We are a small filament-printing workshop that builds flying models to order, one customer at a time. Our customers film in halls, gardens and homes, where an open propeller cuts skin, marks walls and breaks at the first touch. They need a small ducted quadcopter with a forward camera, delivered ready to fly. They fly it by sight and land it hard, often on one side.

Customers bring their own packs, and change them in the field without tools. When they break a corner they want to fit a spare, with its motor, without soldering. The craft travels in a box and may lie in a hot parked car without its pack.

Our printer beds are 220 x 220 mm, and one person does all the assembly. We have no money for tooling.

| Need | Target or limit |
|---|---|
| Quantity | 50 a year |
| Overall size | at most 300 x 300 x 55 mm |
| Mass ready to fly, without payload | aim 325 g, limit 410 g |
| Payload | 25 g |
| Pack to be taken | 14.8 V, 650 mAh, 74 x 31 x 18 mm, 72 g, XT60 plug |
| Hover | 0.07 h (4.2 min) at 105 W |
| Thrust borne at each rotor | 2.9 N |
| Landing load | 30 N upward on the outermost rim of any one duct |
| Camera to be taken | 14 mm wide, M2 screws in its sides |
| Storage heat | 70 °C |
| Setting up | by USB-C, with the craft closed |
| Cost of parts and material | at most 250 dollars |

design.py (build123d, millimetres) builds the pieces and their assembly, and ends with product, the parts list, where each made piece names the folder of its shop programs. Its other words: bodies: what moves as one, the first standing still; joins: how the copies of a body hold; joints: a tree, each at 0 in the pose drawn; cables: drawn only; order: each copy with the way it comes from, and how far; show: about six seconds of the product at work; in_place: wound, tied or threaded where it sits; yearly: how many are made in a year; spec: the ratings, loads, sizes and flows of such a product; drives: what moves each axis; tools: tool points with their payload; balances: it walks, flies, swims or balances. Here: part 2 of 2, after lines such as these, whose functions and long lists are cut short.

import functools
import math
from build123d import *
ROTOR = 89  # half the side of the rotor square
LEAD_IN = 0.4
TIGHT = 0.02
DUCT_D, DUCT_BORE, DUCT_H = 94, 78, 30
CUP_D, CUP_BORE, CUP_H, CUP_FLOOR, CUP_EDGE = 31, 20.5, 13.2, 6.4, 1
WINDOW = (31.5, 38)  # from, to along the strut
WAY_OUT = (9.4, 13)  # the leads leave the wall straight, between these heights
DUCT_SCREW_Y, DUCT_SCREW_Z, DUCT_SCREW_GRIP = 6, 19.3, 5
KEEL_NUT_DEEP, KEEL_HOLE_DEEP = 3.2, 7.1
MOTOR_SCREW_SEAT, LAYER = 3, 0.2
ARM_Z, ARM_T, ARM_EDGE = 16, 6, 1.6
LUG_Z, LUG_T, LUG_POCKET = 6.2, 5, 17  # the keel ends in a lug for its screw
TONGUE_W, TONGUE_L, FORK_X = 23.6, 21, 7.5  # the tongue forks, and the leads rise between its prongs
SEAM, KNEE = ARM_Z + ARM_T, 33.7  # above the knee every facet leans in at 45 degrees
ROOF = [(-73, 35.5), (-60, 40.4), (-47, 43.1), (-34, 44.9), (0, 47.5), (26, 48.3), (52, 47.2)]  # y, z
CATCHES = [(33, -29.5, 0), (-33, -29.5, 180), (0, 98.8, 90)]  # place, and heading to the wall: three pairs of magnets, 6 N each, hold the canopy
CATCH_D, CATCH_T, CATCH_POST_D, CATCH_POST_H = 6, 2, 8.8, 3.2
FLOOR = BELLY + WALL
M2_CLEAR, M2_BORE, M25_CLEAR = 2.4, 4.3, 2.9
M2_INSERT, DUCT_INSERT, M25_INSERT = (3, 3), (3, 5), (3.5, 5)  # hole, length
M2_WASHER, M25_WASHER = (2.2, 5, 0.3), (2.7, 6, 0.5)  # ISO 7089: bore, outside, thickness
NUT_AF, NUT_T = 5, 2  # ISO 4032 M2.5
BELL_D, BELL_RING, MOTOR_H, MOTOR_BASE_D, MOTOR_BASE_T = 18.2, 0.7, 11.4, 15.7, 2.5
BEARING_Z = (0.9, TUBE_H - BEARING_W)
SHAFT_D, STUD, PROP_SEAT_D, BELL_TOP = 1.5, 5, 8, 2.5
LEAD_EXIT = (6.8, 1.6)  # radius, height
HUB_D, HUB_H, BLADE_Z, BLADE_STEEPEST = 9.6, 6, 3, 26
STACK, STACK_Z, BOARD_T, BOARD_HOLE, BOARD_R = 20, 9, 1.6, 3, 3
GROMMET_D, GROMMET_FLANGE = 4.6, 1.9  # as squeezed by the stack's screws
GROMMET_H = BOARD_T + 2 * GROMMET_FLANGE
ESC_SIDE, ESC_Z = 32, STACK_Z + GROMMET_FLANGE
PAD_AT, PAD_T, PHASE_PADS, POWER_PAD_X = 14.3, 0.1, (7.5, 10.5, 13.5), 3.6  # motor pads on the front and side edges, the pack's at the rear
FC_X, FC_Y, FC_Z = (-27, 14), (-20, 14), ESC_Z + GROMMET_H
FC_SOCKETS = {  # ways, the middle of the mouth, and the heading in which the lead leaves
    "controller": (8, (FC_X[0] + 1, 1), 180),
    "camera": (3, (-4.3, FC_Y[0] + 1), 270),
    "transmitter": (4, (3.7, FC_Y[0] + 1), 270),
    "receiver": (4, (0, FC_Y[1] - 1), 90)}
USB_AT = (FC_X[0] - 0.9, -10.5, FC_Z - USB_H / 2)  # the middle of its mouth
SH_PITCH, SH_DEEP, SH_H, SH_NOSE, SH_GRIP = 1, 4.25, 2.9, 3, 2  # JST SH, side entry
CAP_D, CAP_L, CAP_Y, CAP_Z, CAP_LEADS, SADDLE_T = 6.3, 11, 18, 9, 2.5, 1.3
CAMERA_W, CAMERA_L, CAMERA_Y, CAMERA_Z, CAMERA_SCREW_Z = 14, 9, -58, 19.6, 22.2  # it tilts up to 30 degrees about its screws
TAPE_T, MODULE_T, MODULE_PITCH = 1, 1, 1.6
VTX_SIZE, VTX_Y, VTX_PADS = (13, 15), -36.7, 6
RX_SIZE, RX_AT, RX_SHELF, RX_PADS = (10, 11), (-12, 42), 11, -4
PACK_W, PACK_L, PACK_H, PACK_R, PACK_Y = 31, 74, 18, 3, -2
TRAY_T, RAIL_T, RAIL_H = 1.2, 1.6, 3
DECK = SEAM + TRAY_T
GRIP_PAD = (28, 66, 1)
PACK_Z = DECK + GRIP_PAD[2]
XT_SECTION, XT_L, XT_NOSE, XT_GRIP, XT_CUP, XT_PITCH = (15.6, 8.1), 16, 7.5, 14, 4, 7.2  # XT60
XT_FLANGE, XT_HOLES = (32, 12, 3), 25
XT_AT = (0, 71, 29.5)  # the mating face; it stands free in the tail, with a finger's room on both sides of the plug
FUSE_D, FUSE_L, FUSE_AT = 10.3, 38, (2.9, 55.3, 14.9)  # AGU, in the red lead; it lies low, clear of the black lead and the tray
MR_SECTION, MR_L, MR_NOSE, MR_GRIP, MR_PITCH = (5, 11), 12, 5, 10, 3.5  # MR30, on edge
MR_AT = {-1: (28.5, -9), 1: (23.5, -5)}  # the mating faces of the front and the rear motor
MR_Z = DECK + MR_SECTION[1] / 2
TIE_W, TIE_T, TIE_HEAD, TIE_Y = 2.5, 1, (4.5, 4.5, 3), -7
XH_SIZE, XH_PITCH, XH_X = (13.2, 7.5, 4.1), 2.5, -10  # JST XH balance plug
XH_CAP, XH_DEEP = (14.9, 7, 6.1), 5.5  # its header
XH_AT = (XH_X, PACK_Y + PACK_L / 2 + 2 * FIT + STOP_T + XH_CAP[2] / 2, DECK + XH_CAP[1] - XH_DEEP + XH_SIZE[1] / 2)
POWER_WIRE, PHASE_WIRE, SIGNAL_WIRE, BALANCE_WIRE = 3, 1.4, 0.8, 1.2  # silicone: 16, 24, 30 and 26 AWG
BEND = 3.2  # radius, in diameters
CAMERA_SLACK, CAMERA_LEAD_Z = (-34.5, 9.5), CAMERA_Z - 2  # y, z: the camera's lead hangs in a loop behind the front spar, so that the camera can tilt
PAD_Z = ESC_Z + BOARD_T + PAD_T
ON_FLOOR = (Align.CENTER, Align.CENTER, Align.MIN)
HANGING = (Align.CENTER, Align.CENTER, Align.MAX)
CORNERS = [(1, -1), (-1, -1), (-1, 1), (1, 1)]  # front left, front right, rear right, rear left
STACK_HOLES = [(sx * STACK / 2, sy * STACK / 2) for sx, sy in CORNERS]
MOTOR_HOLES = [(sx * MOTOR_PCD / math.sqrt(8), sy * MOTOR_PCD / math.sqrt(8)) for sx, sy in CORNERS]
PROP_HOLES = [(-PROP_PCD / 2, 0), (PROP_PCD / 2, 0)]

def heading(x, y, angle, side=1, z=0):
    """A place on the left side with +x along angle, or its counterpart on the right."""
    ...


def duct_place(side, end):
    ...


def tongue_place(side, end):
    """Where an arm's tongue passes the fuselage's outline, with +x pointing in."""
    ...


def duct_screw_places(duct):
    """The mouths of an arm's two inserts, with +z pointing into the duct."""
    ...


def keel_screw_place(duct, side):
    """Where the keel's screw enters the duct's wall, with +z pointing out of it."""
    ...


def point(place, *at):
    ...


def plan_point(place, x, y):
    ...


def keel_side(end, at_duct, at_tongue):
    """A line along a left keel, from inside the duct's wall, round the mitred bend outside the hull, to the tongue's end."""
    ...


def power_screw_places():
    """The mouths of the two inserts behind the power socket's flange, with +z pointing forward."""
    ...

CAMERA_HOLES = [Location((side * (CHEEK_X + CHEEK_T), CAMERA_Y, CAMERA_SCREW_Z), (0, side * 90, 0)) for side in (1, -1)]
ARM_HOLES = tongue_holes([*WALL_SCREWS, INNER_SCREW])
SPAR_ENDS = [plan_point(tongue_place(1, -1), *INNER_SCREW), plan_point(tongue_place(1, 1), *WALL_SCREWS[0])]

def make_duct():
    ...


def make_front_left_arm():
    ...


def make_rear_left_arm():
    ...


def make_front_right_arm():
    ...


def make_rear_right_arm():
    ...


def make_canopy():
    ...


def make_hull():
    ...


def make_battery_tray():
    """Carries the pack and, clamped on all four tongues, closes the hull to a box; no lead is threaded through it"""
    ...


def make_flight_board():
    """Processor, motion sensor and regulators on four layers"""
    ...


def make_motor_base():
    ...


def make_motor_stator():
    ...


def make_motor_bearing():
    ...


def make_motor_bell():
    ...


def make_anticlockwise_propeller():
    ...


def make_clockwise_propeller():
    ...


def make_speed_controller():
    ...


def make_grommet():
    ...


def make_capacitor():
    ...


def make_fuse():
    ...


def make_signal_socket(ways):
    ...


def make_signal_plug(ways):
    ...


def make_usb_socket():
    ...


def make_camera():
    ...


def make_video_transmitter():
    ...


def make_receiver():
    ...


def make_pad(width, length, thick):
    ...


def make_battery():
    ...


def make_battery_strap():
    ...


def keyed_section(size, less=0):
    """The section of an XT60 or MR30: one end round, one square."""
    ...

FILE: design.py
def make_power_socket():
    """XT60 with a flange for two screws; its mouth is at the origin and looks to -y."""
    with BuildPart() as socket:
        extrude(keyed_section(XT_SECTION), -XT_L)
        with BuildSketch(Plane.XZ):
            SlotOverall(*XT_FLANGE[:2])
            with GridLocations(XT_HOLES, 0, 2, 1):
                Circle(M25_CLEAR / 2, mode=Mode.SUBTRACT)
        extrude(amount=-XT_FLANGE[2])
        extrude(keyed_section(XT_SECTION, 0.8), -XT_NOSE, mode=Mode.SUBTRACT)
        with BuildSketch(Plane.XZ.offset(-XT_L)):  # solder cups
            with GridLocations(XT_PITCH, 0, 2, 1):
                Circle(XT_CUP / 2)
        extrude(amount=-XT_CUP)
    return socket.part


def make_plug(size, grip, nose, shroud):
    """The free half of an XT60 or MR30, with the sheath over its solder cups."""
    with BuildPart() as plug:
        extrude(keyed_section(size), grip)
        extrude(keyed_section(size, shroud - TIGHT), -nose)
    return plug.part


def make_power_plug():
    return make_plug(XT_SECTION, XT_GRIP, XT_NOSE, 0.8)


def make_motor_plug():
    return make_plug(MR_SECTION, MR_GRIP, MR_NOSE, 0.6)


def make_motor_socket():
    with BuildPart() as socket:
        extrude(keyed_section(MR_SECTION), -MR_L)
        extrude(keyed_section(MR_SECTION, 0.6), -MR_NOSE, mode=Mode.SUBTRACT)
    return socket.part


def make_cable_tie():
    wide, high = 2 * MR_SECTION[0], TRAY_T + MR_SECTION[1]
    with BuildPart() as tie:
        with BuildSketch(Plane.XZ):
            with Locations((0, high / 2)):
                RectangleRounded(wide + 2 * TIE_T, high + 2 * TIE_T, TIE_T)
                Rectangle(wide, high, mode=Mode.SUBTRACT)
        extrude(amount=TIE_W / 2, both=True)
        with Locations((0, 0, high)):
            Box(*TIE_HEAD, align=ON_FLOOR)
    return tie.part


def make_balance_plug():
    with BuildPart() as plug:
        Box(*XH_SIZE)
        chamfer(plug.edges().group_by(Axis.Y)[-1], LEAD_IN)
        with BuildSketch(Plane.XZ.offset(-XH_SIZE[1] / 2)):
            with GridLocations(XH_PITCH, 0, 5, 1):
                Rectangle(1, 1)  # contacts
        extrude(amount=XH_SIZE[1] / 2, mode=Mode.SUBTRACT)
    return plug.part


def make_balance_cap():
    """A header without pins: it parks the balance plug and covers its contacts."""
    with BuildPart() as cap:
        with Locations((0, XH_SIZE[1] / 2 - XH_DEEP)):
            Box(*XH_CAP, align=(Align.CENTER, Align.MIN, Align.CENTER))
        Box(XH_SIZE[0] - 2 * TIGHT, *XH_SIZE[1:], mode=Mode.SUBTRACT)
    return cap.part


def make_magnet():
    with BuildPart() as magnet:
        Cylinder(CATCH_D / 2, CATCH_T, align=ON_FLOOR)
        chamfer(magnet.edges().filter_by(GeomType.CIRCLE), 0.15)
    return magnet.part


def make_cap_screw(length):
    """ISO 4762 M2"""
    with BuildPart() as screw:
        Cylinder(1.9, 2, align=ON_FLOOR)
        chamfer(screw.edges().group_by(Axis.Z)[-1], 0.15)
        Cylinder(1, length, align=HANGING)
        chamfer(screw.edges().group_by(Axis.Z)[0], 0.24)
        with BuildSketch(Plane.XY.offset(2)):
            RegularPolygon(0.75, 6, major_radius=False)
        extrude(amount=-1.1, mode=Mode.SUBTRACT)
    return screw.part


def make_button_screw(length):
    """Button head M2.5, after ISO 7380"""
    with BuildPart() as screw:
        with BuildSketch(Plane.XZ):
            with BuildLine():
                dome = RadiusArc((0.95, 1.4), (2.35, 0.2), 2.6)
                Polyline(dome @ 1, (2.35, 0), (1.25, 0), (1.25, 0.3 - length), (0.95, -length), (0, -length), (0, 1.4), dome @ 0)
            make_face()
        revolve(axis=Axis.Z)
        with BuildSketch(Plane.XY.offset(1.4)):
            RegularPolygon(0.75, 6, major_radius=False)
        extrude(amount=-0.9, mode=Mode.SUBTRACT)
    return screw.part


def make_washer(size):
    bore, outside, thick = size
    with BuildPart() as washer:
        Cylinder(outside / 2, thick, align=ON_FLOOR)
        Hole(bore / 2)
    return washer.part


def make_keel_nut():
    with BuildPart() as nut:
        with BuildSketch():
            RegularPolygon(NUT_AF / 2, 6, major_radius=False)
            Circle(1.25, mode=Mode.SUBTRACT)
        extrude(amount=NUT_T)
    return nut.part


def make_insert(size):
    d, length = size
    with BuildPart() as insert:
        Cylinder(d / 2, length, align=HANGING)
        Hole((d - 1) / 2)
    return insert.part


# ======== Where the copies stand

DUCTS = [duct_place(*corner) for corner in CORNERS]
MOTORS = [duct * Pos(0, 0, CUP_FLOOR) for duct in DUCTS]
PROPELLERS = [motor * Pos(0, 0, MOTOR_H) for motor in MOTORS]
KEEL_HOLES = [keel_screw_place(duct, side) for duct, (side, _) in zip(DUCTS, CORNERS)]
MOTOR_SEATS = [duct * Location((x, y, MOTOR_SCREW_SEAT), (180, 0, 0)) for duct in DUCTS for x, y in MOTOR_HOLES]
MOTOR_PLUGS = [Location((side * MR_AT[end][0], MR_AT[end][1], MR_Z), (0, 0, 180 * (end > 0))) for side, end in CORNERS]
DUCT_HOLES = [place for duct in DUCTS for place in duct_screw_places(duct)]
SOCKETS = {name: heading(*at, angle, z=FC_Z + BOARD_T) for name, (_, at, angle) in FC_SOCKETS.items()}
ESC_SOCKET = heading(-ESC_SIDE / 2, FC_SOCKETS["controller"][1][1], 180, z=ESC_Z + BOARD_T)
RIBBON_ENDS, FOUR_WAYS = [ESC_SOCKET, SOCKETS["controller"]], [SOCKETS["transmitter"], SOCKETS["receiver"]]
POWER_PLUG = Location(XT_AT, (0, 180, 0))  # XT60 standard: plus, the red lead, at the square end, which lies toward +x
BALANCE_PLUG = Location(XH_AT, (-90, 0, 0))


# ======== Wiring


def wire(d, colour, *corners):
    """A wire that runs straight from corner to corner and bends round each."""
    corners = [Vector(c) for c in corners]
    ways = [(b - a).normalized() for a, b in zip(corners, corners[1:])]
    through = [(corners[0], ways[0])]
    for corner, a, b in zip(corners[1:], ways, ways[1:]):
        back = BEND * d * math.tan(math.radians(a.get_angle(b)) / 2)
        through += [(corner - a * back, a), (corner + b * back, b)]
    through.append((corners[-1], ways[-1]))
    return {"d": d, "finish": f"{colour} silicone", "through": [["frame", [round(v, 3) for v in at], [round(v, 4) for v in way]] for at, way in through]}


def motor_leads():
    """From each stator through strut and keel and up the tongue's fork to its plug; from the socket down to the controller's pads."""
    low, groove, pad_z, bend = CUP_FLOOR + LEAD_EXIT[1], WAY_OUT[1] - PHASE_WIRE / 2 - 0.1, PAD_Z + PHASE_WIRE / 2, BEND * PHASE_WIRE
    for side, end in CORNERS:
        duct, tongue, (x, y) = duct_place(1, end), tongue_place(1, end), MR_AT[end]
        plug, socket = y + end * MR_GRIP, y - end * MR_L
        for n in range(3):
            across, z = (1 - n) * end * (PHASE_WIRE + 0.1), MR_Z + (n - 1) * MR_PITCH
            fork = plan_point(tongue, FORK_X + bend, across)
            past_screws = [(fork[0], plug + 3 * MR_PITCH, z)] if end > 0 else []
            out = [point(duct, LEAD_EXIT[0], across, low), point(duct, WINDOW[0] + 2, across, low), *((*at, groove) for at in keel_side(end, across, across)[1:3]),
                   (*fork, groove), (*fork, z), *past_screws, (x, plug + end * MR_PITCH, z), (x, plug, z)]
            dive = PHASE_PADS[n] if end < 0 else socket - bend - n * (MR_PITCH - 1)
            pad = [(PAD_AT, dive, pad_z)] if end < 0 else [(PHASE_PADS[2 - n], dive, pad_z), (PHASE_PADS[2 - n], -PAD_AT, pad_z)]
            for corners in (out, [(x, socket, z), (x, dive, z), (x, dive, pad_z), *pad]):
                yield wire(PHASE_WIRE, "black", *[(side * px, py, pz) for px, py, pz in corners])


def power_leads():
    """Pack to plug in a loop that lets the plug out, socket over the rear spar to the controller's pads, the capacitor's legs, and the balance lead."""
    _, y, z = XT_AT
    bend, pack_end = BEND * POWER_WIRE + 0.1, PACK_Y + PACK_L / 2
    plug, cups, over, pad_z, spar = y - XT_GRIP, y + XT_L + XT_CUP / 2, ARM_Z + POWER_WIRE / 2 + 0.2, PAD_Z + POWER_WIRE / 2, SPAR_ENDS[1][1]
    for k, colour in ((-1, "black"), (1, "red")):
        pin, out, loop, high = k * XT_PITCH / 2, plug - 3 * bend, PACK_W / 2 + bend, PACK_Z + PACK_H / 2 + 0.6 - k * 1.8
        yield wire(POWER_WIRE, colour, (PACK_W / 2, out, high), (loop, out, high), (loop, plug - bend, high), (pin, plug - bend, z + (k < 0) * 1.5), (pin, plug, z))
        down = [(pin, cups, z - XT_CUP / 2), (pin, cups, over)]
        onward = [(pin, spar - 3, over), (k * POWER_PAD_X, CAP_Y + 1, pad_z), (k * POWER_PAD_X, PAD_AT - 1, pad_z)]
        rear, front = [(pin, FUSE_AT[1] + end * FUSE_L / 2, over) for end in (1, -1)]
        for corners in ([[*down, rear], [front, *onward]] if k > 0 else [[*down, *onward]]):  # the fuse parts the red lead
            yield wire(POWER_WIRE, colour, *corners)
        leg, under = k * CAP_LEADS / 2, ESC_Z - PAD_T - 0.3
        yield wire(0.6, colour, (leg, CAP_Y, CAP_Z), (leg, CAP_Y - 1, CAP_Z), (k * POWER_PAD_X, PAD_AT + 0.5, under), (k * POWER_PAD_X, PAD_AT - 1, under))
    top = XH_AT[2] + XH_SIZE[1] / 2
    for k, colour in enumerate(("black", "blue", "yellow", "white", "red"), -2):
        out, pin, high = XH_X + 1 + k * (BALANCE_WIRE + 0.2), XH_X + k * XH_PITCH, top + BEND * BALANCE_WIRE + 0.2
        yield wire(BALANCE_WIRE, colour, (out, pack_end, high), (pin, XH_AT[1], high), (pin, XH_AT[1], top))


def signal_leads():
    """From the flight board's four plugs to controller, camera, transmitter and receiver."""
    def pins(place, colours):
        for n, colour in enumerate(colours):
            k = n - (len(colours) - 1) / 2
            yield k, colour, point(place, SH_GRIP, k * SH_PITCH, SH_H / 2), point(place, SH_GRIP + 3.2, k * SH_PITCH, SH_H / 2)

    for k, colour, start, out in pins(SOCKETS["controller"], ("red", "black", "white", "white", "white", "white", "yellow", "green")):
        end = point(ESC_SOCKET, SH_GRIP, k * SH_PITCH, SH_H / 2)
        yield wire(SIGNAL_WIRE, colour, start, out, (out.X, end.Y, end.Z), end)
    for k, colour, start, out in pins(SOCKETS["camera"], ("red", "black", "yellow")):
        x, back, spar = -3 + k * MODULE_PITCH, CAMERA_Y + CAMERA_L / 2, SPAR_ENDS[0][1]
        yield wire(SIGNAL_WIRE, colour, start, out, (start.X, *CAMERA_SLACK), (x, spar + 3, CAMERA_LEAD_Z), (x, back, CAMERA_LEAD_Z))
    for k, colour, start, out in pins(SOCKETS["transmitter"], ("red", "black", "yellow", "green")):
        x, y = k * MODULE_PITCH, VTX_Y + VTX_PADS
        yield wire(SIGNAL_WIRE, colour, start, out, (x + 2, y, start.Z - 1), (x, y, FLOOR + TAPE_T + MODULE_T + PAD_T))
    for k, colour, start, out in pins(SOCKETS["receiver"], ("red", "black", "white", "yellow")):
        x, y, lane = RX_AT[0] - k * MODULE_PITCH, RX_AT[1] + RX_PADS, start.X + RX_AT[0] + 3.5
        yield wire(SIGNAL_WIRE, colour, start, out, (lane, y - 10, start.Z), (lane, y, start.Z), (x, y, RX_SHELF + TAPE_T + MODULE_T + PAD_T))


if __name__ == "__main__":
    duct, grommet = make_duct(), make_grommet()
    motor_base, stator, bearing, bell = make_motor_base(), make_motor_stator(), make_motor_bearing(), make_motor_bell()
    clockwise, anticlockwise = make_clockwise_propeller(), make_anticlockwise_propeller()
    m2 = {length: make_cap_screw(length) for length in (6, 8, 10, 14)}
    m25 = {length: make_button_screw(length) for length in (8, 12)}
    m2_washer, m25_washer, nut, magnet = make_washer(M2_WASHER), make_washer(M25_WASHER), make_keel_nut(), make_magnet()
    m2_insert, duct_insert, m25_insert = make_insert(M2_INSERT), make_insert(DUCT_INSERT), make_insert(M25_INSERT)
    motor_socket, motor_plug, tie = make_motor_socket(), make_motor_plug(), make_cable_tie()
    socket, plug = ({ways: make(ways) for ways in (3, 4, 8)} for make in (make_signal_socket, make_signal_plug))

    assembly = Compound(children=[
        Location((0, 0, 0)) * make_hull(),  # Hull-1
        Location((0, 0, 0)) * make_canopy(),  # Canopy-1
        Location((0, 0, ARM_Z)) * make_front_left_arm(),  # Front left arm-1
        Location((0, 0, ARM_Z)) * make_front_right_arm(),  # Front right arm-1
        Location((0, 0, ARM_Z)) * make_rear_right_arm(),  # Rear right arm-1
        Location((0, 0, ARM_Z)) * make_rear_left_arm(),  # Rear left arm-1
        *[place * duct for place in DUCTS],  # Duct
        Location((0, 0, SEAM)) * make_battery_tray(),  # Battery tray-1
        Location((0, 0, FC_Z)) * make_flight_board(),  # Flight board-1
        *[place * motor_base for place in MOTORS],  # Motor base
        *[place * stator for place in MOTORS],  # Motor stator
        *[place * Pos(0, 0, z) * bearing for place in MOTORS for z in BEARING_Z],  # Motor bearing
        *[place * bell for place in MOTORS],  # Motor bell
        *[place * clockwise for place in PROPELLERS[0::2]],  # Clockwise propeller
        *[place * anticlockwise for place in PROPELLERS[1::2]],  # Anticlockwise propeller
        Location((0, 0, ESC_Z)) * make_speed_controller(),  # Speed controller-1
        *[Pos(x, y, z - GROMMET_FLANGE) * grommet for z in (ESC_Z, FC_Z) for x, y in STACK_HOLES],  # Grommet
        Location((0, CAP_Y, CAP_Z), (-90, 0, 0)) * make_capacitor(),  # Capacitor-1
        Location(FUSE_AT, (90, 0, 0)) * make_fuse(),  # Fuse-1
        *[place * socket[8] for place in RIBBON_ENDS],  # Eight-way socket
        *[place * plug[8] for place in RIBBON_ENDS],  # Eight-way plug
        *[place * socket[4] for place in FOUR_WAYS],  # Four-way socket
        *[place * plug[4] for place in FOUR_WAYS],  # Four-way plug
        SOCKETS["camera"] * socket[3],  # Three-way socket-1
        SOCKETS["camera"] * plug[3],  # Three-way plug-1
        Location(USB_AT) * make_usb_socket(),  # USB socket-1
        Location((0, CAMERA_Y, CAMERA_Z)) * make_camera(),  # Camera-1
        Location((0, VTX_Y, FLOOR)) * make_pad(*VTX_SIZE, TAPE_T),  # Transmitter tape-1
        Location((0, VTX_Y, FLOOR + TAPE_T)) * make_video_transmitter(),  # Video transmitter-1
        Location((*RX_AT, RX_SHELF)) * make_pad(*RX_SIZE, TAPE_T),  # Receiver tape-1
        Location((*RX_AT, RX_SHELF + TAPE_T)) * make_receiver(),  # Receiver-1
        Location((0, PACK_Y, DECK)) * make_pad(*GRIP_PAD),  # Grip pad-1
        Location((0, PACK_Y, PACK_Z)) * make_battery(),  # Battery-1
        Location((0, 0, SEAM)) * make_battery_strap(),  # Battery strap-1
        POWER_PLUG * make_power_socket(),  # Power socket-1
        POWER_PLUG * make_power_plug(),  # Power plug-1
        *[place * motor_socket for place in MOTOR_PLUGS],  # Motor socket
        *[place * motor_plug for place in MOTOR_PLUGS],  # Motor plug
        *[Pos(side * (MR_AT[1][0] + MR_SECTION[0] / 2), TIE_Y, SEAM) * tie for side in (1, -1)],  # Cable tie
        BALANCE_PLUG * make_balance_plug(),  # Balance plug-1
        BALANCE_PLUG * make_balance_cap(),  # Balance cap-1
        *[Pos(x, y, z) * magnet for z in (SEAM - CATCH_T, SEAM) for x, y, _ in CATCHES],  # Magnet
        *[place * duct_insert for place in DUCT_HOLES],  # Duct insert
        *[Pos(x, y, STACK_Z) * m2_insert for x, y in STACK_HOLES],  # M2 insert
        *[Pos(x, y, ARM_Z) * m25_insert for x, y in ARM_HOLES],  # M2.5 insert
        *[place * m25_insert for place in power_screw_places()],  # M2.5 insert
        *[place * Pos(0, 0, DUCT_SCREW_GRIP) * m2[10] for place in DUCT_HOLES],  # Duct screw
        *[place * Pos(0, 0, -KEEL_NUT_DEEP - NUT_T) * nut for place in KEEL_HOLES],  # Keel nut
        *[place * Pos(0, 0, LUG_T) * m25_washer for place in KEEL_HOLES],  # Keel washer
        *[place * Pos(0, 0, LUG_T + M25_WASHER[2]) * m25[12] for place in KEEL_HOLES],  # Keel screw
        *[place * m2_washer for place in MOTOR_SEATS],  # Motor washer
        *[place * Pos(0, 0, M2_WASHER[2]) * m2[6] for place in MOTOR_SEATS],  # Motor screw
        *[place * Pos(x, y, HUB_H) * m2[8] for place in PROPELLERS for x, y in PROP_HOLES],  # Propeller screw
        *[Pos(x, y, DECK) * m25_washer for x, y in ARM_HOLES],  # Arm washer
        *[Pos(x, y, DECK + M25_WASHER[2]) * m25[12] for x, y in ARM_HOLES],  # Arm screw
        *[Pos(x, y, STACK_Z + 2 * GROMMET_H) * m2[14] for x, y in STACK_HOLES],  # Stack screw
        *[place * m2[6] for place in CAMERA_HOLES],  # Camera screw
        *[place * Pos(0, 0, XT_FLANGE[2]) * m25[8] for place in power_screw_places()],  # Holder screw
    ])


# ======== The product

GREY, GREEN = "#9d9a91 plastic", "#54744d plastic"
MOTOR = "brushless outrunner motor 1404, 9 teeth and 12 poles, two ball bearings, 3800 KV, 16.8 V 12 A, T-mount"
NAMES = ["front left", "front right", "rear right", "rear left"]
ARMS = [f"{name.capitalize()} arm-1" for name in NAMES]
PROPS = ["Clockwise propeller-1", "Anticlockwise propeller-1", "Clockwise propeller-2", "Anticlockwise propeller-2"]
UP, DOWN = [0, 0, 1], [0, 0, -1]
HULL_INSERTS, TAIL_INSERTS = [*(f"M2 insert-{n}" for n in range(1, 5)), *(f"M2.5 insert-{n}" for n in range(1, 13))], ["M2.5 insert-13", "M2.5 insert-14"]
SIGNALS = [("Eight-way", 1, ESC_SOCKET), ("Eight-way", 2, SOCKETS["controller"]), ("Three-way", 1, SOCKETS["camera"]), ("Four-way", 1, FOUR_WAYS[0]), ("Four-way", 2, FOUR_WAYS[1])]


def copies(piece, count, block=0):
    """The names of one block of a piece's copies."""
    return [f"{piece}-{block * count + n + 1}" for n in range(count)]


def printed(name, finish):
    return {name: {"folder": name.lower().replace(" ", "_"), "material": "ASA", "finish": finish}}


def bought(name, material, finish, grams, **more):
    return {"bought": name, "material": material, "finish": finish, "grams": grams, **more}


def locking(screw):
    return {"bought": f"{screw} with nylon patch"}


def tapped(start, stop):
    return {"male": False, "d": 2, "pitch": 0.4, "from": start, "to": stop}


def put(what, way=None, travel=40):
    return {"put": what if isinstance(what, list) else [what], **({"from": list(way), "travel": travel} if way else {})}


def pod(n):
    """Arm, duct and motor go together on the bench; the motor's leads are drawn through the strut, laid in the keel and given their plug."""
    slanted, keel = [place.z_axis.direction for place in DUCT_HOLES[2 * n:2 * n + 2]], KEEL_HOLES[n]
    return {"group": NAMES[n], "steps": [
        put(ARMS[n]),
        *[put(insert, way, 8) for insert, way in zip(copies("Duct insert", 2, n), slanted)],
        put(f"Duct-{n + 1}", -DUCTS[n].x_axis.direction, 15),
        *[put(screw, way, 16) for screw, way in zip(copies("Duct screw", 2, n), slanted)],
        put(f"Keel nut-{n + 1}", keel.x_axis.direction, 15),
        put(f"Keel washer-{n + 1}", keel.z_axis.direction, 8), put(f"Keel screw-{n + 1}", keel.z_axis.direction, 13),
        put([f"Motor base-{n + 1}", f"Motor stator-{n + 1}", *copies("Motor bearing", 2, n), f"Motor bell-{n + 1}"], UP),
        put(copies("Motor washer", 4, n), DOWN, 12), put(copies("Motor screw", 4, n), DOWN, 12)]}


def spin(*turns):
    return {f"{name} rotor": 360 * n for name, n in zip(NAMES, turns)}


product = {
    "name": "Ducted quadcopter",
    "yearly": 50,
    "pieces": {
        **printed("Hull", GREY), **printed("Canopy", GREEN), **printed("Duct", GREY), **printed("Battery tray", GREY),
        **printed("Front left arm", GREEN), **printed("Front right arm", GREEN), **printed("Rear right arm", GREEN), **printed("Rear left arm", GREEN),
        "Flight board": {"folder": "flight_board", "material": "FR4", "finish": "green"},
        "Motor base": bought(MOTOR, "aluminium 7075", "grey anodised", 1.1, threads=[tapped([x, y, 0], [x, y, MOTOR_BASE_T]) for x, y in MOTOR_HOLES]),
        "Motor stator": bought(MOTOR, "copper on silicon steel", "copper", 4),
        "Motor bearing": bought(MOTOR, "bearing steel", "steel", 0.1),
        "Motor bell": bought(MOTOR, "aluminium and steel", "grey anodised", 4.2, threads=[tapped([x, y, MOTOR_H], [x, y, MOTOR_H - BELL_TOP]) for x, y in PROP_HOLES]),
        "Clockwise propeller": bought("propeller 2.9 x 2 inch, three blades, T-mount, clockwise", "PC", "clear", 1.3),
        "Anticlockwise propeller": bought("propeller 2.9 x 2 inch, three blades, T-mount, anticlockwise", "PC", "clear", 1.3),
        "Speed controller": bought("four-in-one brushless speed controller board, 4 x 20 A, 7 to 17 V, one current shunt, 20 x 20 holes", "FR4", "black plastic", 5),
        "Grommet": bought("silicone damping grommet M2 for a 3 mm hole", "silicone", "blue rubber", 0.08),
        "Capacitor": bought("electrolytic capacitor 220 uF 25 V, low ESR, 6.3 x 11", "aluminium", "black plastic", 0.6),
        "Fuse": bought("AGU fuse 60 A 32 V, 10.3 x 38, in a heat-shrink sleeve", "brass", "black plastic", 6),
        **{f"{word}-way {part}": bought(f"JST SH {part}, {ways} ways, 1 A", "PA6", "white plastic", 0.02 * ways) for word, ways in (("Three", 3), ("Four", 4), ("Eight", 8)) for part in ("socket", "plug")},
        "USB socket": bought("USB-C receptacle, 16 pins, 5 V 3 A", "stainless steel 304", "steel", 0.5),
        "Camera": bought("FPV nano camera 14 x 14, 5 V 0.5 W", "ABS", "black plastic", 3.5,
                         threads=[tapped([side * CAMERA_W / 2, 0, CAMERA_SCREW_Z - CAMERA_Z], [side * (CAMERA_W / 2 - 4), 0, CAMERA_SCREW_Z - CAMERA_Z]) for side in (1, -1)]),
        "Video transmitter": bought("video transmitter module 5.8 GHz 25 mW with aerial, 5 V 0.8 W", "FR4", "steel", 1.5),
        "Receiver": bought("radio receiver module 2.4 GHz with ceramic aerial, 5 V 0.25 W", "FR4", "blue plastic", 0.5),
        "Transmitter tape": bought("double-sided foam tape 13 x 15 x 1", "foam", "dark grey foam", 0.1),
        "Receiver tape": bought("double-sided foam tape 10 x 11 x 1", "foam", "dark grey foam", 0.1),
        "Grip pad": bought("self-adhesive battery grip pad 28 x 66 x 1", "foam", "black foam", 0.8),
        "Battery": bought("lithium polymer battery pack 4S, 14.8 V, 650 mAh, 75 C, 74 x 31 x 18", "lithium polymer cells", "#2b3a55 plastic", 72),
        "Battery strap": bought("hook-and-loop battery strap 12 x 130", "fabric", "red fabric", 1.5),
        "Power socket": bought("XT60 power connector with flange, male, 30 A, 60 A peak", "PA6", "yellow plastic", 4.5),
        "Power plug": bought("XT60 power connector with sheath, female, 30 A, 60 A peak", "PA6", "yellow plastic", 3.5),
        "Motor socket": bought("MR30 motor connector with sheath, 3 poles, female, 15 A, 30 A peak", "PA6", "yellow plastic", 1.2),
        "Motor plug": bought("MR30 motor connector with sheath, 3 poles, male, 15 A, 30 A peak", "PA6", "yellow plastic", 1),
        "Cable tie": bought("cable tie 2.5 x 100", "PA6", "black plastic", 0.2),
        "Balance cap": bought("JST XH header housing, 5 ways, side entry, without pins", "PA6", "white plastic", 0.3),
        "Balance plug": bought("JST XH balance plug, 5 ways", "PA6", "white plastic", 0.3),
        "Magnet": {"bought": "MAGNET 6x2"},
        "M2 insert": {"bought": "INSERT M2x3"},
        "Duct insert": {"bought": "INSERT M2x5"},
        "M2.5 insert": {"bought": "INSERT M2.5x5"},
        "Duct screw": locking("ISO4762 M2x10"),
        "Keel screw": locking("ISO7380 M2.5x12"),
        "Keel nut": {"bought": "ISO4032 M2.5"},
        "Motor screw": locking("ISO4762 M2x6"),
        "Propeller screw": locking("ISO4762 M2x8"),
        "Stack screw": locking("ISO4762 M2x14"),
        "Camera screw": locking("ISO4762 M2x6"),
        "Arm screw": locking("ISO7380 M2.5x12"),
        "Holder screw": locking("ISO7380 M2.5x8"),
        # each washer is put on its screw beforehand, and goes in with it
        "Keel washer": {"bought": "ISO7089 M2.5"},
        "Motor washer": {"bought": "ISO7089 M2"},
        "Arm washer": {"bought": "ISO7089 M2.5"},
    },
    "bodies": {"frame": ["Hull-1"], **{f"{name} rotor": [f"Motor bell-{n + 1}", PROPS[n], *copies("Propeller screw", 2, n)] for n, name in enumerate(NAMES)}},
    "joins": [
        # the inserts are knurled and melted in, not pressed cold
        *[[insert, arm, "press"] for n, arm in enumerate(ARMS) for insert in copies("Duct insert", 2, n)],
        *[[insert, "Hull-1", "press"] for insert in HULL_INSERTS + TAIL_INSERTS],
        *[[magnet, shell, "glue"] for n, shell in enumerate(("Hull-1", "Canopy-1")) for magnet in copies("Magnet", 3, n)],
        *[[below, above, "magnet"] for below, above in zip(copies("Magnet", 3), copies("Magnet", 3, 1))],
        *[[f"{word} socket-{n}", "Speed controller-1" if place is ESC_SOCKET else "Flight board-1", "solder"] for word, n, place in SIGNALS],
        # all plugs hold by their sprung contacts, and pull out by hand
        *[[f"{word} plug-{n}", f"{word} socket-{n}", "press"] for word, n, _ in SIGNALS],
        ["USB socket-1", "Flight board-1", "solder"],
        ["Capacitor-1", "Hull-1", "glue"], ["Fuse-1", "Hull-1", "glue"],  # with silicone, which peels for a repair
        ["Transmitter tape-1", "Hull-1", "glue"], ["Video transmitter-1", "Transmitter tape-1", "glue"],
        ["Receiver tape-1", "Hull-1", "glue"], ["Receiver-1", "Receiver tape-1", "glue"],
        ["Grip pad-1", "Battery tray-1", "glue"],
        ["Battery strap-1", "Battery-1", "tie"], ["Battery strap-1", "Battery tray-1", "tie"],  # it closes by hook and loop
        ["Balance cap-1", "Battery tray-1", "glue"],  # with epoxy
        *[[plug, socket, "press"] for plug, socket in zip(copies("Motor plug", 4), copies("Motor socket", 4))],
        *[[f"Cable tie-{1 + (side < 0)}", socket, "tie"] for (side, _), socket in zip(CORNERS, copies("Motor socket", 4))],
        *[[tie, "Battery tray-1", "tie"] for tie in copies("Cable tie", 2)],
        ["Power plug-1", "Power socket-1", "press"], ["Balance plug-1", "Balance cap-1", "press"],
    ],
    # each axis points so that a positive turn gives lift; diagonal rotors turn alike
    "joints": [{"name": f"{name} rotor", "type": "hinge", "on": "frame", "moves": f"{name} rotor", "at": list(MOTORS[n].position), "axis": UP if n % 2 else DOWN} for n, name in enumerate(NAMES)],
    # direct drive, 2.5 mN m an ampere: 4.8 A for good, 8 A in bursts; 35,000 rpm gives 2.2 N a rotor, and hover needs 0.9 N
    "drives": [{"joint": f"{name} rotor", "by": [f"Motor stator-{n + 1}", f"Motor bell-{n + 1}"], "rated": 0.012, "peak": 0.02, "speed": 35000 * 6} for n, name in enumerate(NAMES)],

    "tools": [{"on": "Canopy-1", "at": [0, 0, dict(ROOF)[0]], "payload_kg": 0.025}],  # stuck on the roof with hook-and-loop tape, so that the craft still stands on its ducts
    "balances": True,  # it flies
    # Rails
    #   14.8 V: the pack (48 A for good), 7 A in hover; XT60 (plus at its square end) and 16 AWG to the speed controller, with a 60 A fuse in the red lead, 220 uF across its pads
    #     the flight board reads the one shunt and holds the sum to 32 A; without that, a fresh pack would give 41 A, which pack, plug, fuse and leads still bear
    #   14.8 V, 0.2 A: the speed controller's eight-way lead to the flight board
    #   5 V, 1 A: the flight board's step-down converter, for camera (0.1 A), transmitter (0.16 A) and receiver (0.05 A)
    #   3.3 V, 0.2 A: the flight board's regulator, for processor and motion sensor
    # Loads and inputs
    #   each motor: one 20 A channel of the speed controller, 8 A at the limit and 10 A without it, by three 24 AWG leads and a keyed MR30; it has no brake and no encoder
    #   throttle signals, current and telemetry: the eight-way lead
    #   motion sensor and battery divider: on the flight board
    #   only a short blows the fuse, and nothing else cuts the supply in flight: the flight board judges the pack by its voltage less the sag,
    #     warns by radio at 3.6 V a cell, holds the sum to 15 A from 3.5 V, and brings the craft down under power from 3.3 V
    #   USB: 5 V through a diode to the 3.3 V regulator, for setting up without the pack; a TVS array behind the socket guards it and the data pair
    #   camera: three-way lead; transmitter and receiver: a four-way lead each
    #   stop: the radio's disarm switch stops all four channels, and so does a lost signal once the craft has sunk to the ground; lifting the canopy and pulling the XT60 cuts the supply
    "cables": [*motor_leads(), *power_leads(), *signal_leads()],
    "order": [
        put("Hull-1"),
        put(HULL_INSERTS, UP), put(TAIL_INSERTS, (0, -1, 0), 8), put(copies("Magnet", 3), UP),
        put("Camera-1", UP), put("Camera screw-1", (1, 0, 0), 8), put("Camera screw-2", (-1, 0, 0), 8),
        put("Transmitter tape-1", UP), put("Video transmitter-1", UP),
        put("Receiver tape-1", UP), put("Receiver-1", UP),
        # the controller comes with its socket on; capacitor, fuse, power socket and the four motor sockets are soldered to it and sleeved on the bench, and go in with it
        {"group": "power stage", "steps": [put("Speed controller-1"), put("Eight-way socket-1", UP, 10), put(copies("Grommet", 4), UP, 10), put("Eight-way plug-1", (-1, 0, 0), 6)]},
        put("@power stage", UP), put("Capacitor-1", UP), put("Fuse-1", UP), put("Power socket-1", UP), put(copies("Holder screw", 2), (0, -1, 0), 10),
        {"group": "flight controller", "steps": [put("Flight board-1"), put("USB socket-1", DOWN, 10), put([f"{word} socket-{n}" for word, n, _ in SIGNALS[1:]], UP, 10), put(copies("Grommet", 4, 1), UP, 10)]},
        put("@flight controller", UP),
        put(copies("Stack screw", 4), UP),
        *[put(f"{word} plug-{n}", place.x_axis.direction, 5) for word, n, place in SIGNALS[1:]],
        # to change a pod later: snip the tie, lift and part its plug, take out its three screws, and draw its tongue out from under the tray
        *[step for n, name in enumerate(NAMES) for step in (pod(n), put(f"@{name}", UP))],
        {"group": "tray", "steps": [put("Battery tray-1"), put("Grip pad-1", UP, 10), put("Balance cap-1", UP, 10)]},
        put("@tray", UP),
        put(copies("Arm washer", 12), UP), put(copies("Arm screw", 12), UP),
        *[step for n, (_, end) in enumerate(CORNERS) for step in (put(f"Motor socket-{n + 1}", UP), put(f"Motor plug-{n + 1}", (0, end, 0), 6))],
        {"put": copies("Cable tie", 2), "in_place": "tied"},
        put("Battery-1", UP),
        {"put": ["Battery strap-1"], "in_place": "threaded"},  # it is threaded through the tray on the bench, and only closed here
        put("Balance plug-1", UP, 8),
        put(PROPS, UP, 20),
        put(copies("Propeller screw", 8), UP, 20),
        put("Power plug-1", (0, -1, 0), 9),  # only once the propellers are on
        {"group": "canopy", "steps": [put("Canopy-1"), put(copies("Magnet", 3, 1), DOWN, 10)]},
        put("@canopy", UP),
    ],
    "show": [
        {"move": spin(1, 1, 1, 1), "seconds": 1},
        {"move": spin(4, 4, 4, 4), "seconds": 1.2, "steady": True},
        {"move": spin(6, 6, 7.5, 7.5), "seconds": 1, "steady": True},
        {"move": spin(9.5, 8, 9.5, 11), "seconds": 1, "steady": True},
        {"move": spin(13, 10, 13, 13), "seconds": 1, "steady": True},
        {"move": spin(14, 11, 14, 14), "seconds": 1},
    ],
    "spec": {
        "grams": 325,
        "size": [2 * ROTOR + DUCT_D, 2 * ROTOR + DUCT_D, max(z for _, z in ROOF)],
        "volts": 14.8,
        "watts": 105,  # in hover
        "run_hours": 0.07,
        "loads": [*({"on": f"Motor base-{n + 1}", "newtons": 2.9, "way": UP, "at": list(MOTORS[n].position)} for n in range(4)),  # the motor's rated thrust
                  *({"on": f"Duct-{n + 1}", "newtons": 30, "way": UP, "at": list(point(DUCTS[n], -DUCT_D / 2 + 1, 0, 0))} for n in range(4))],  # a landing on one far rim
    },
}
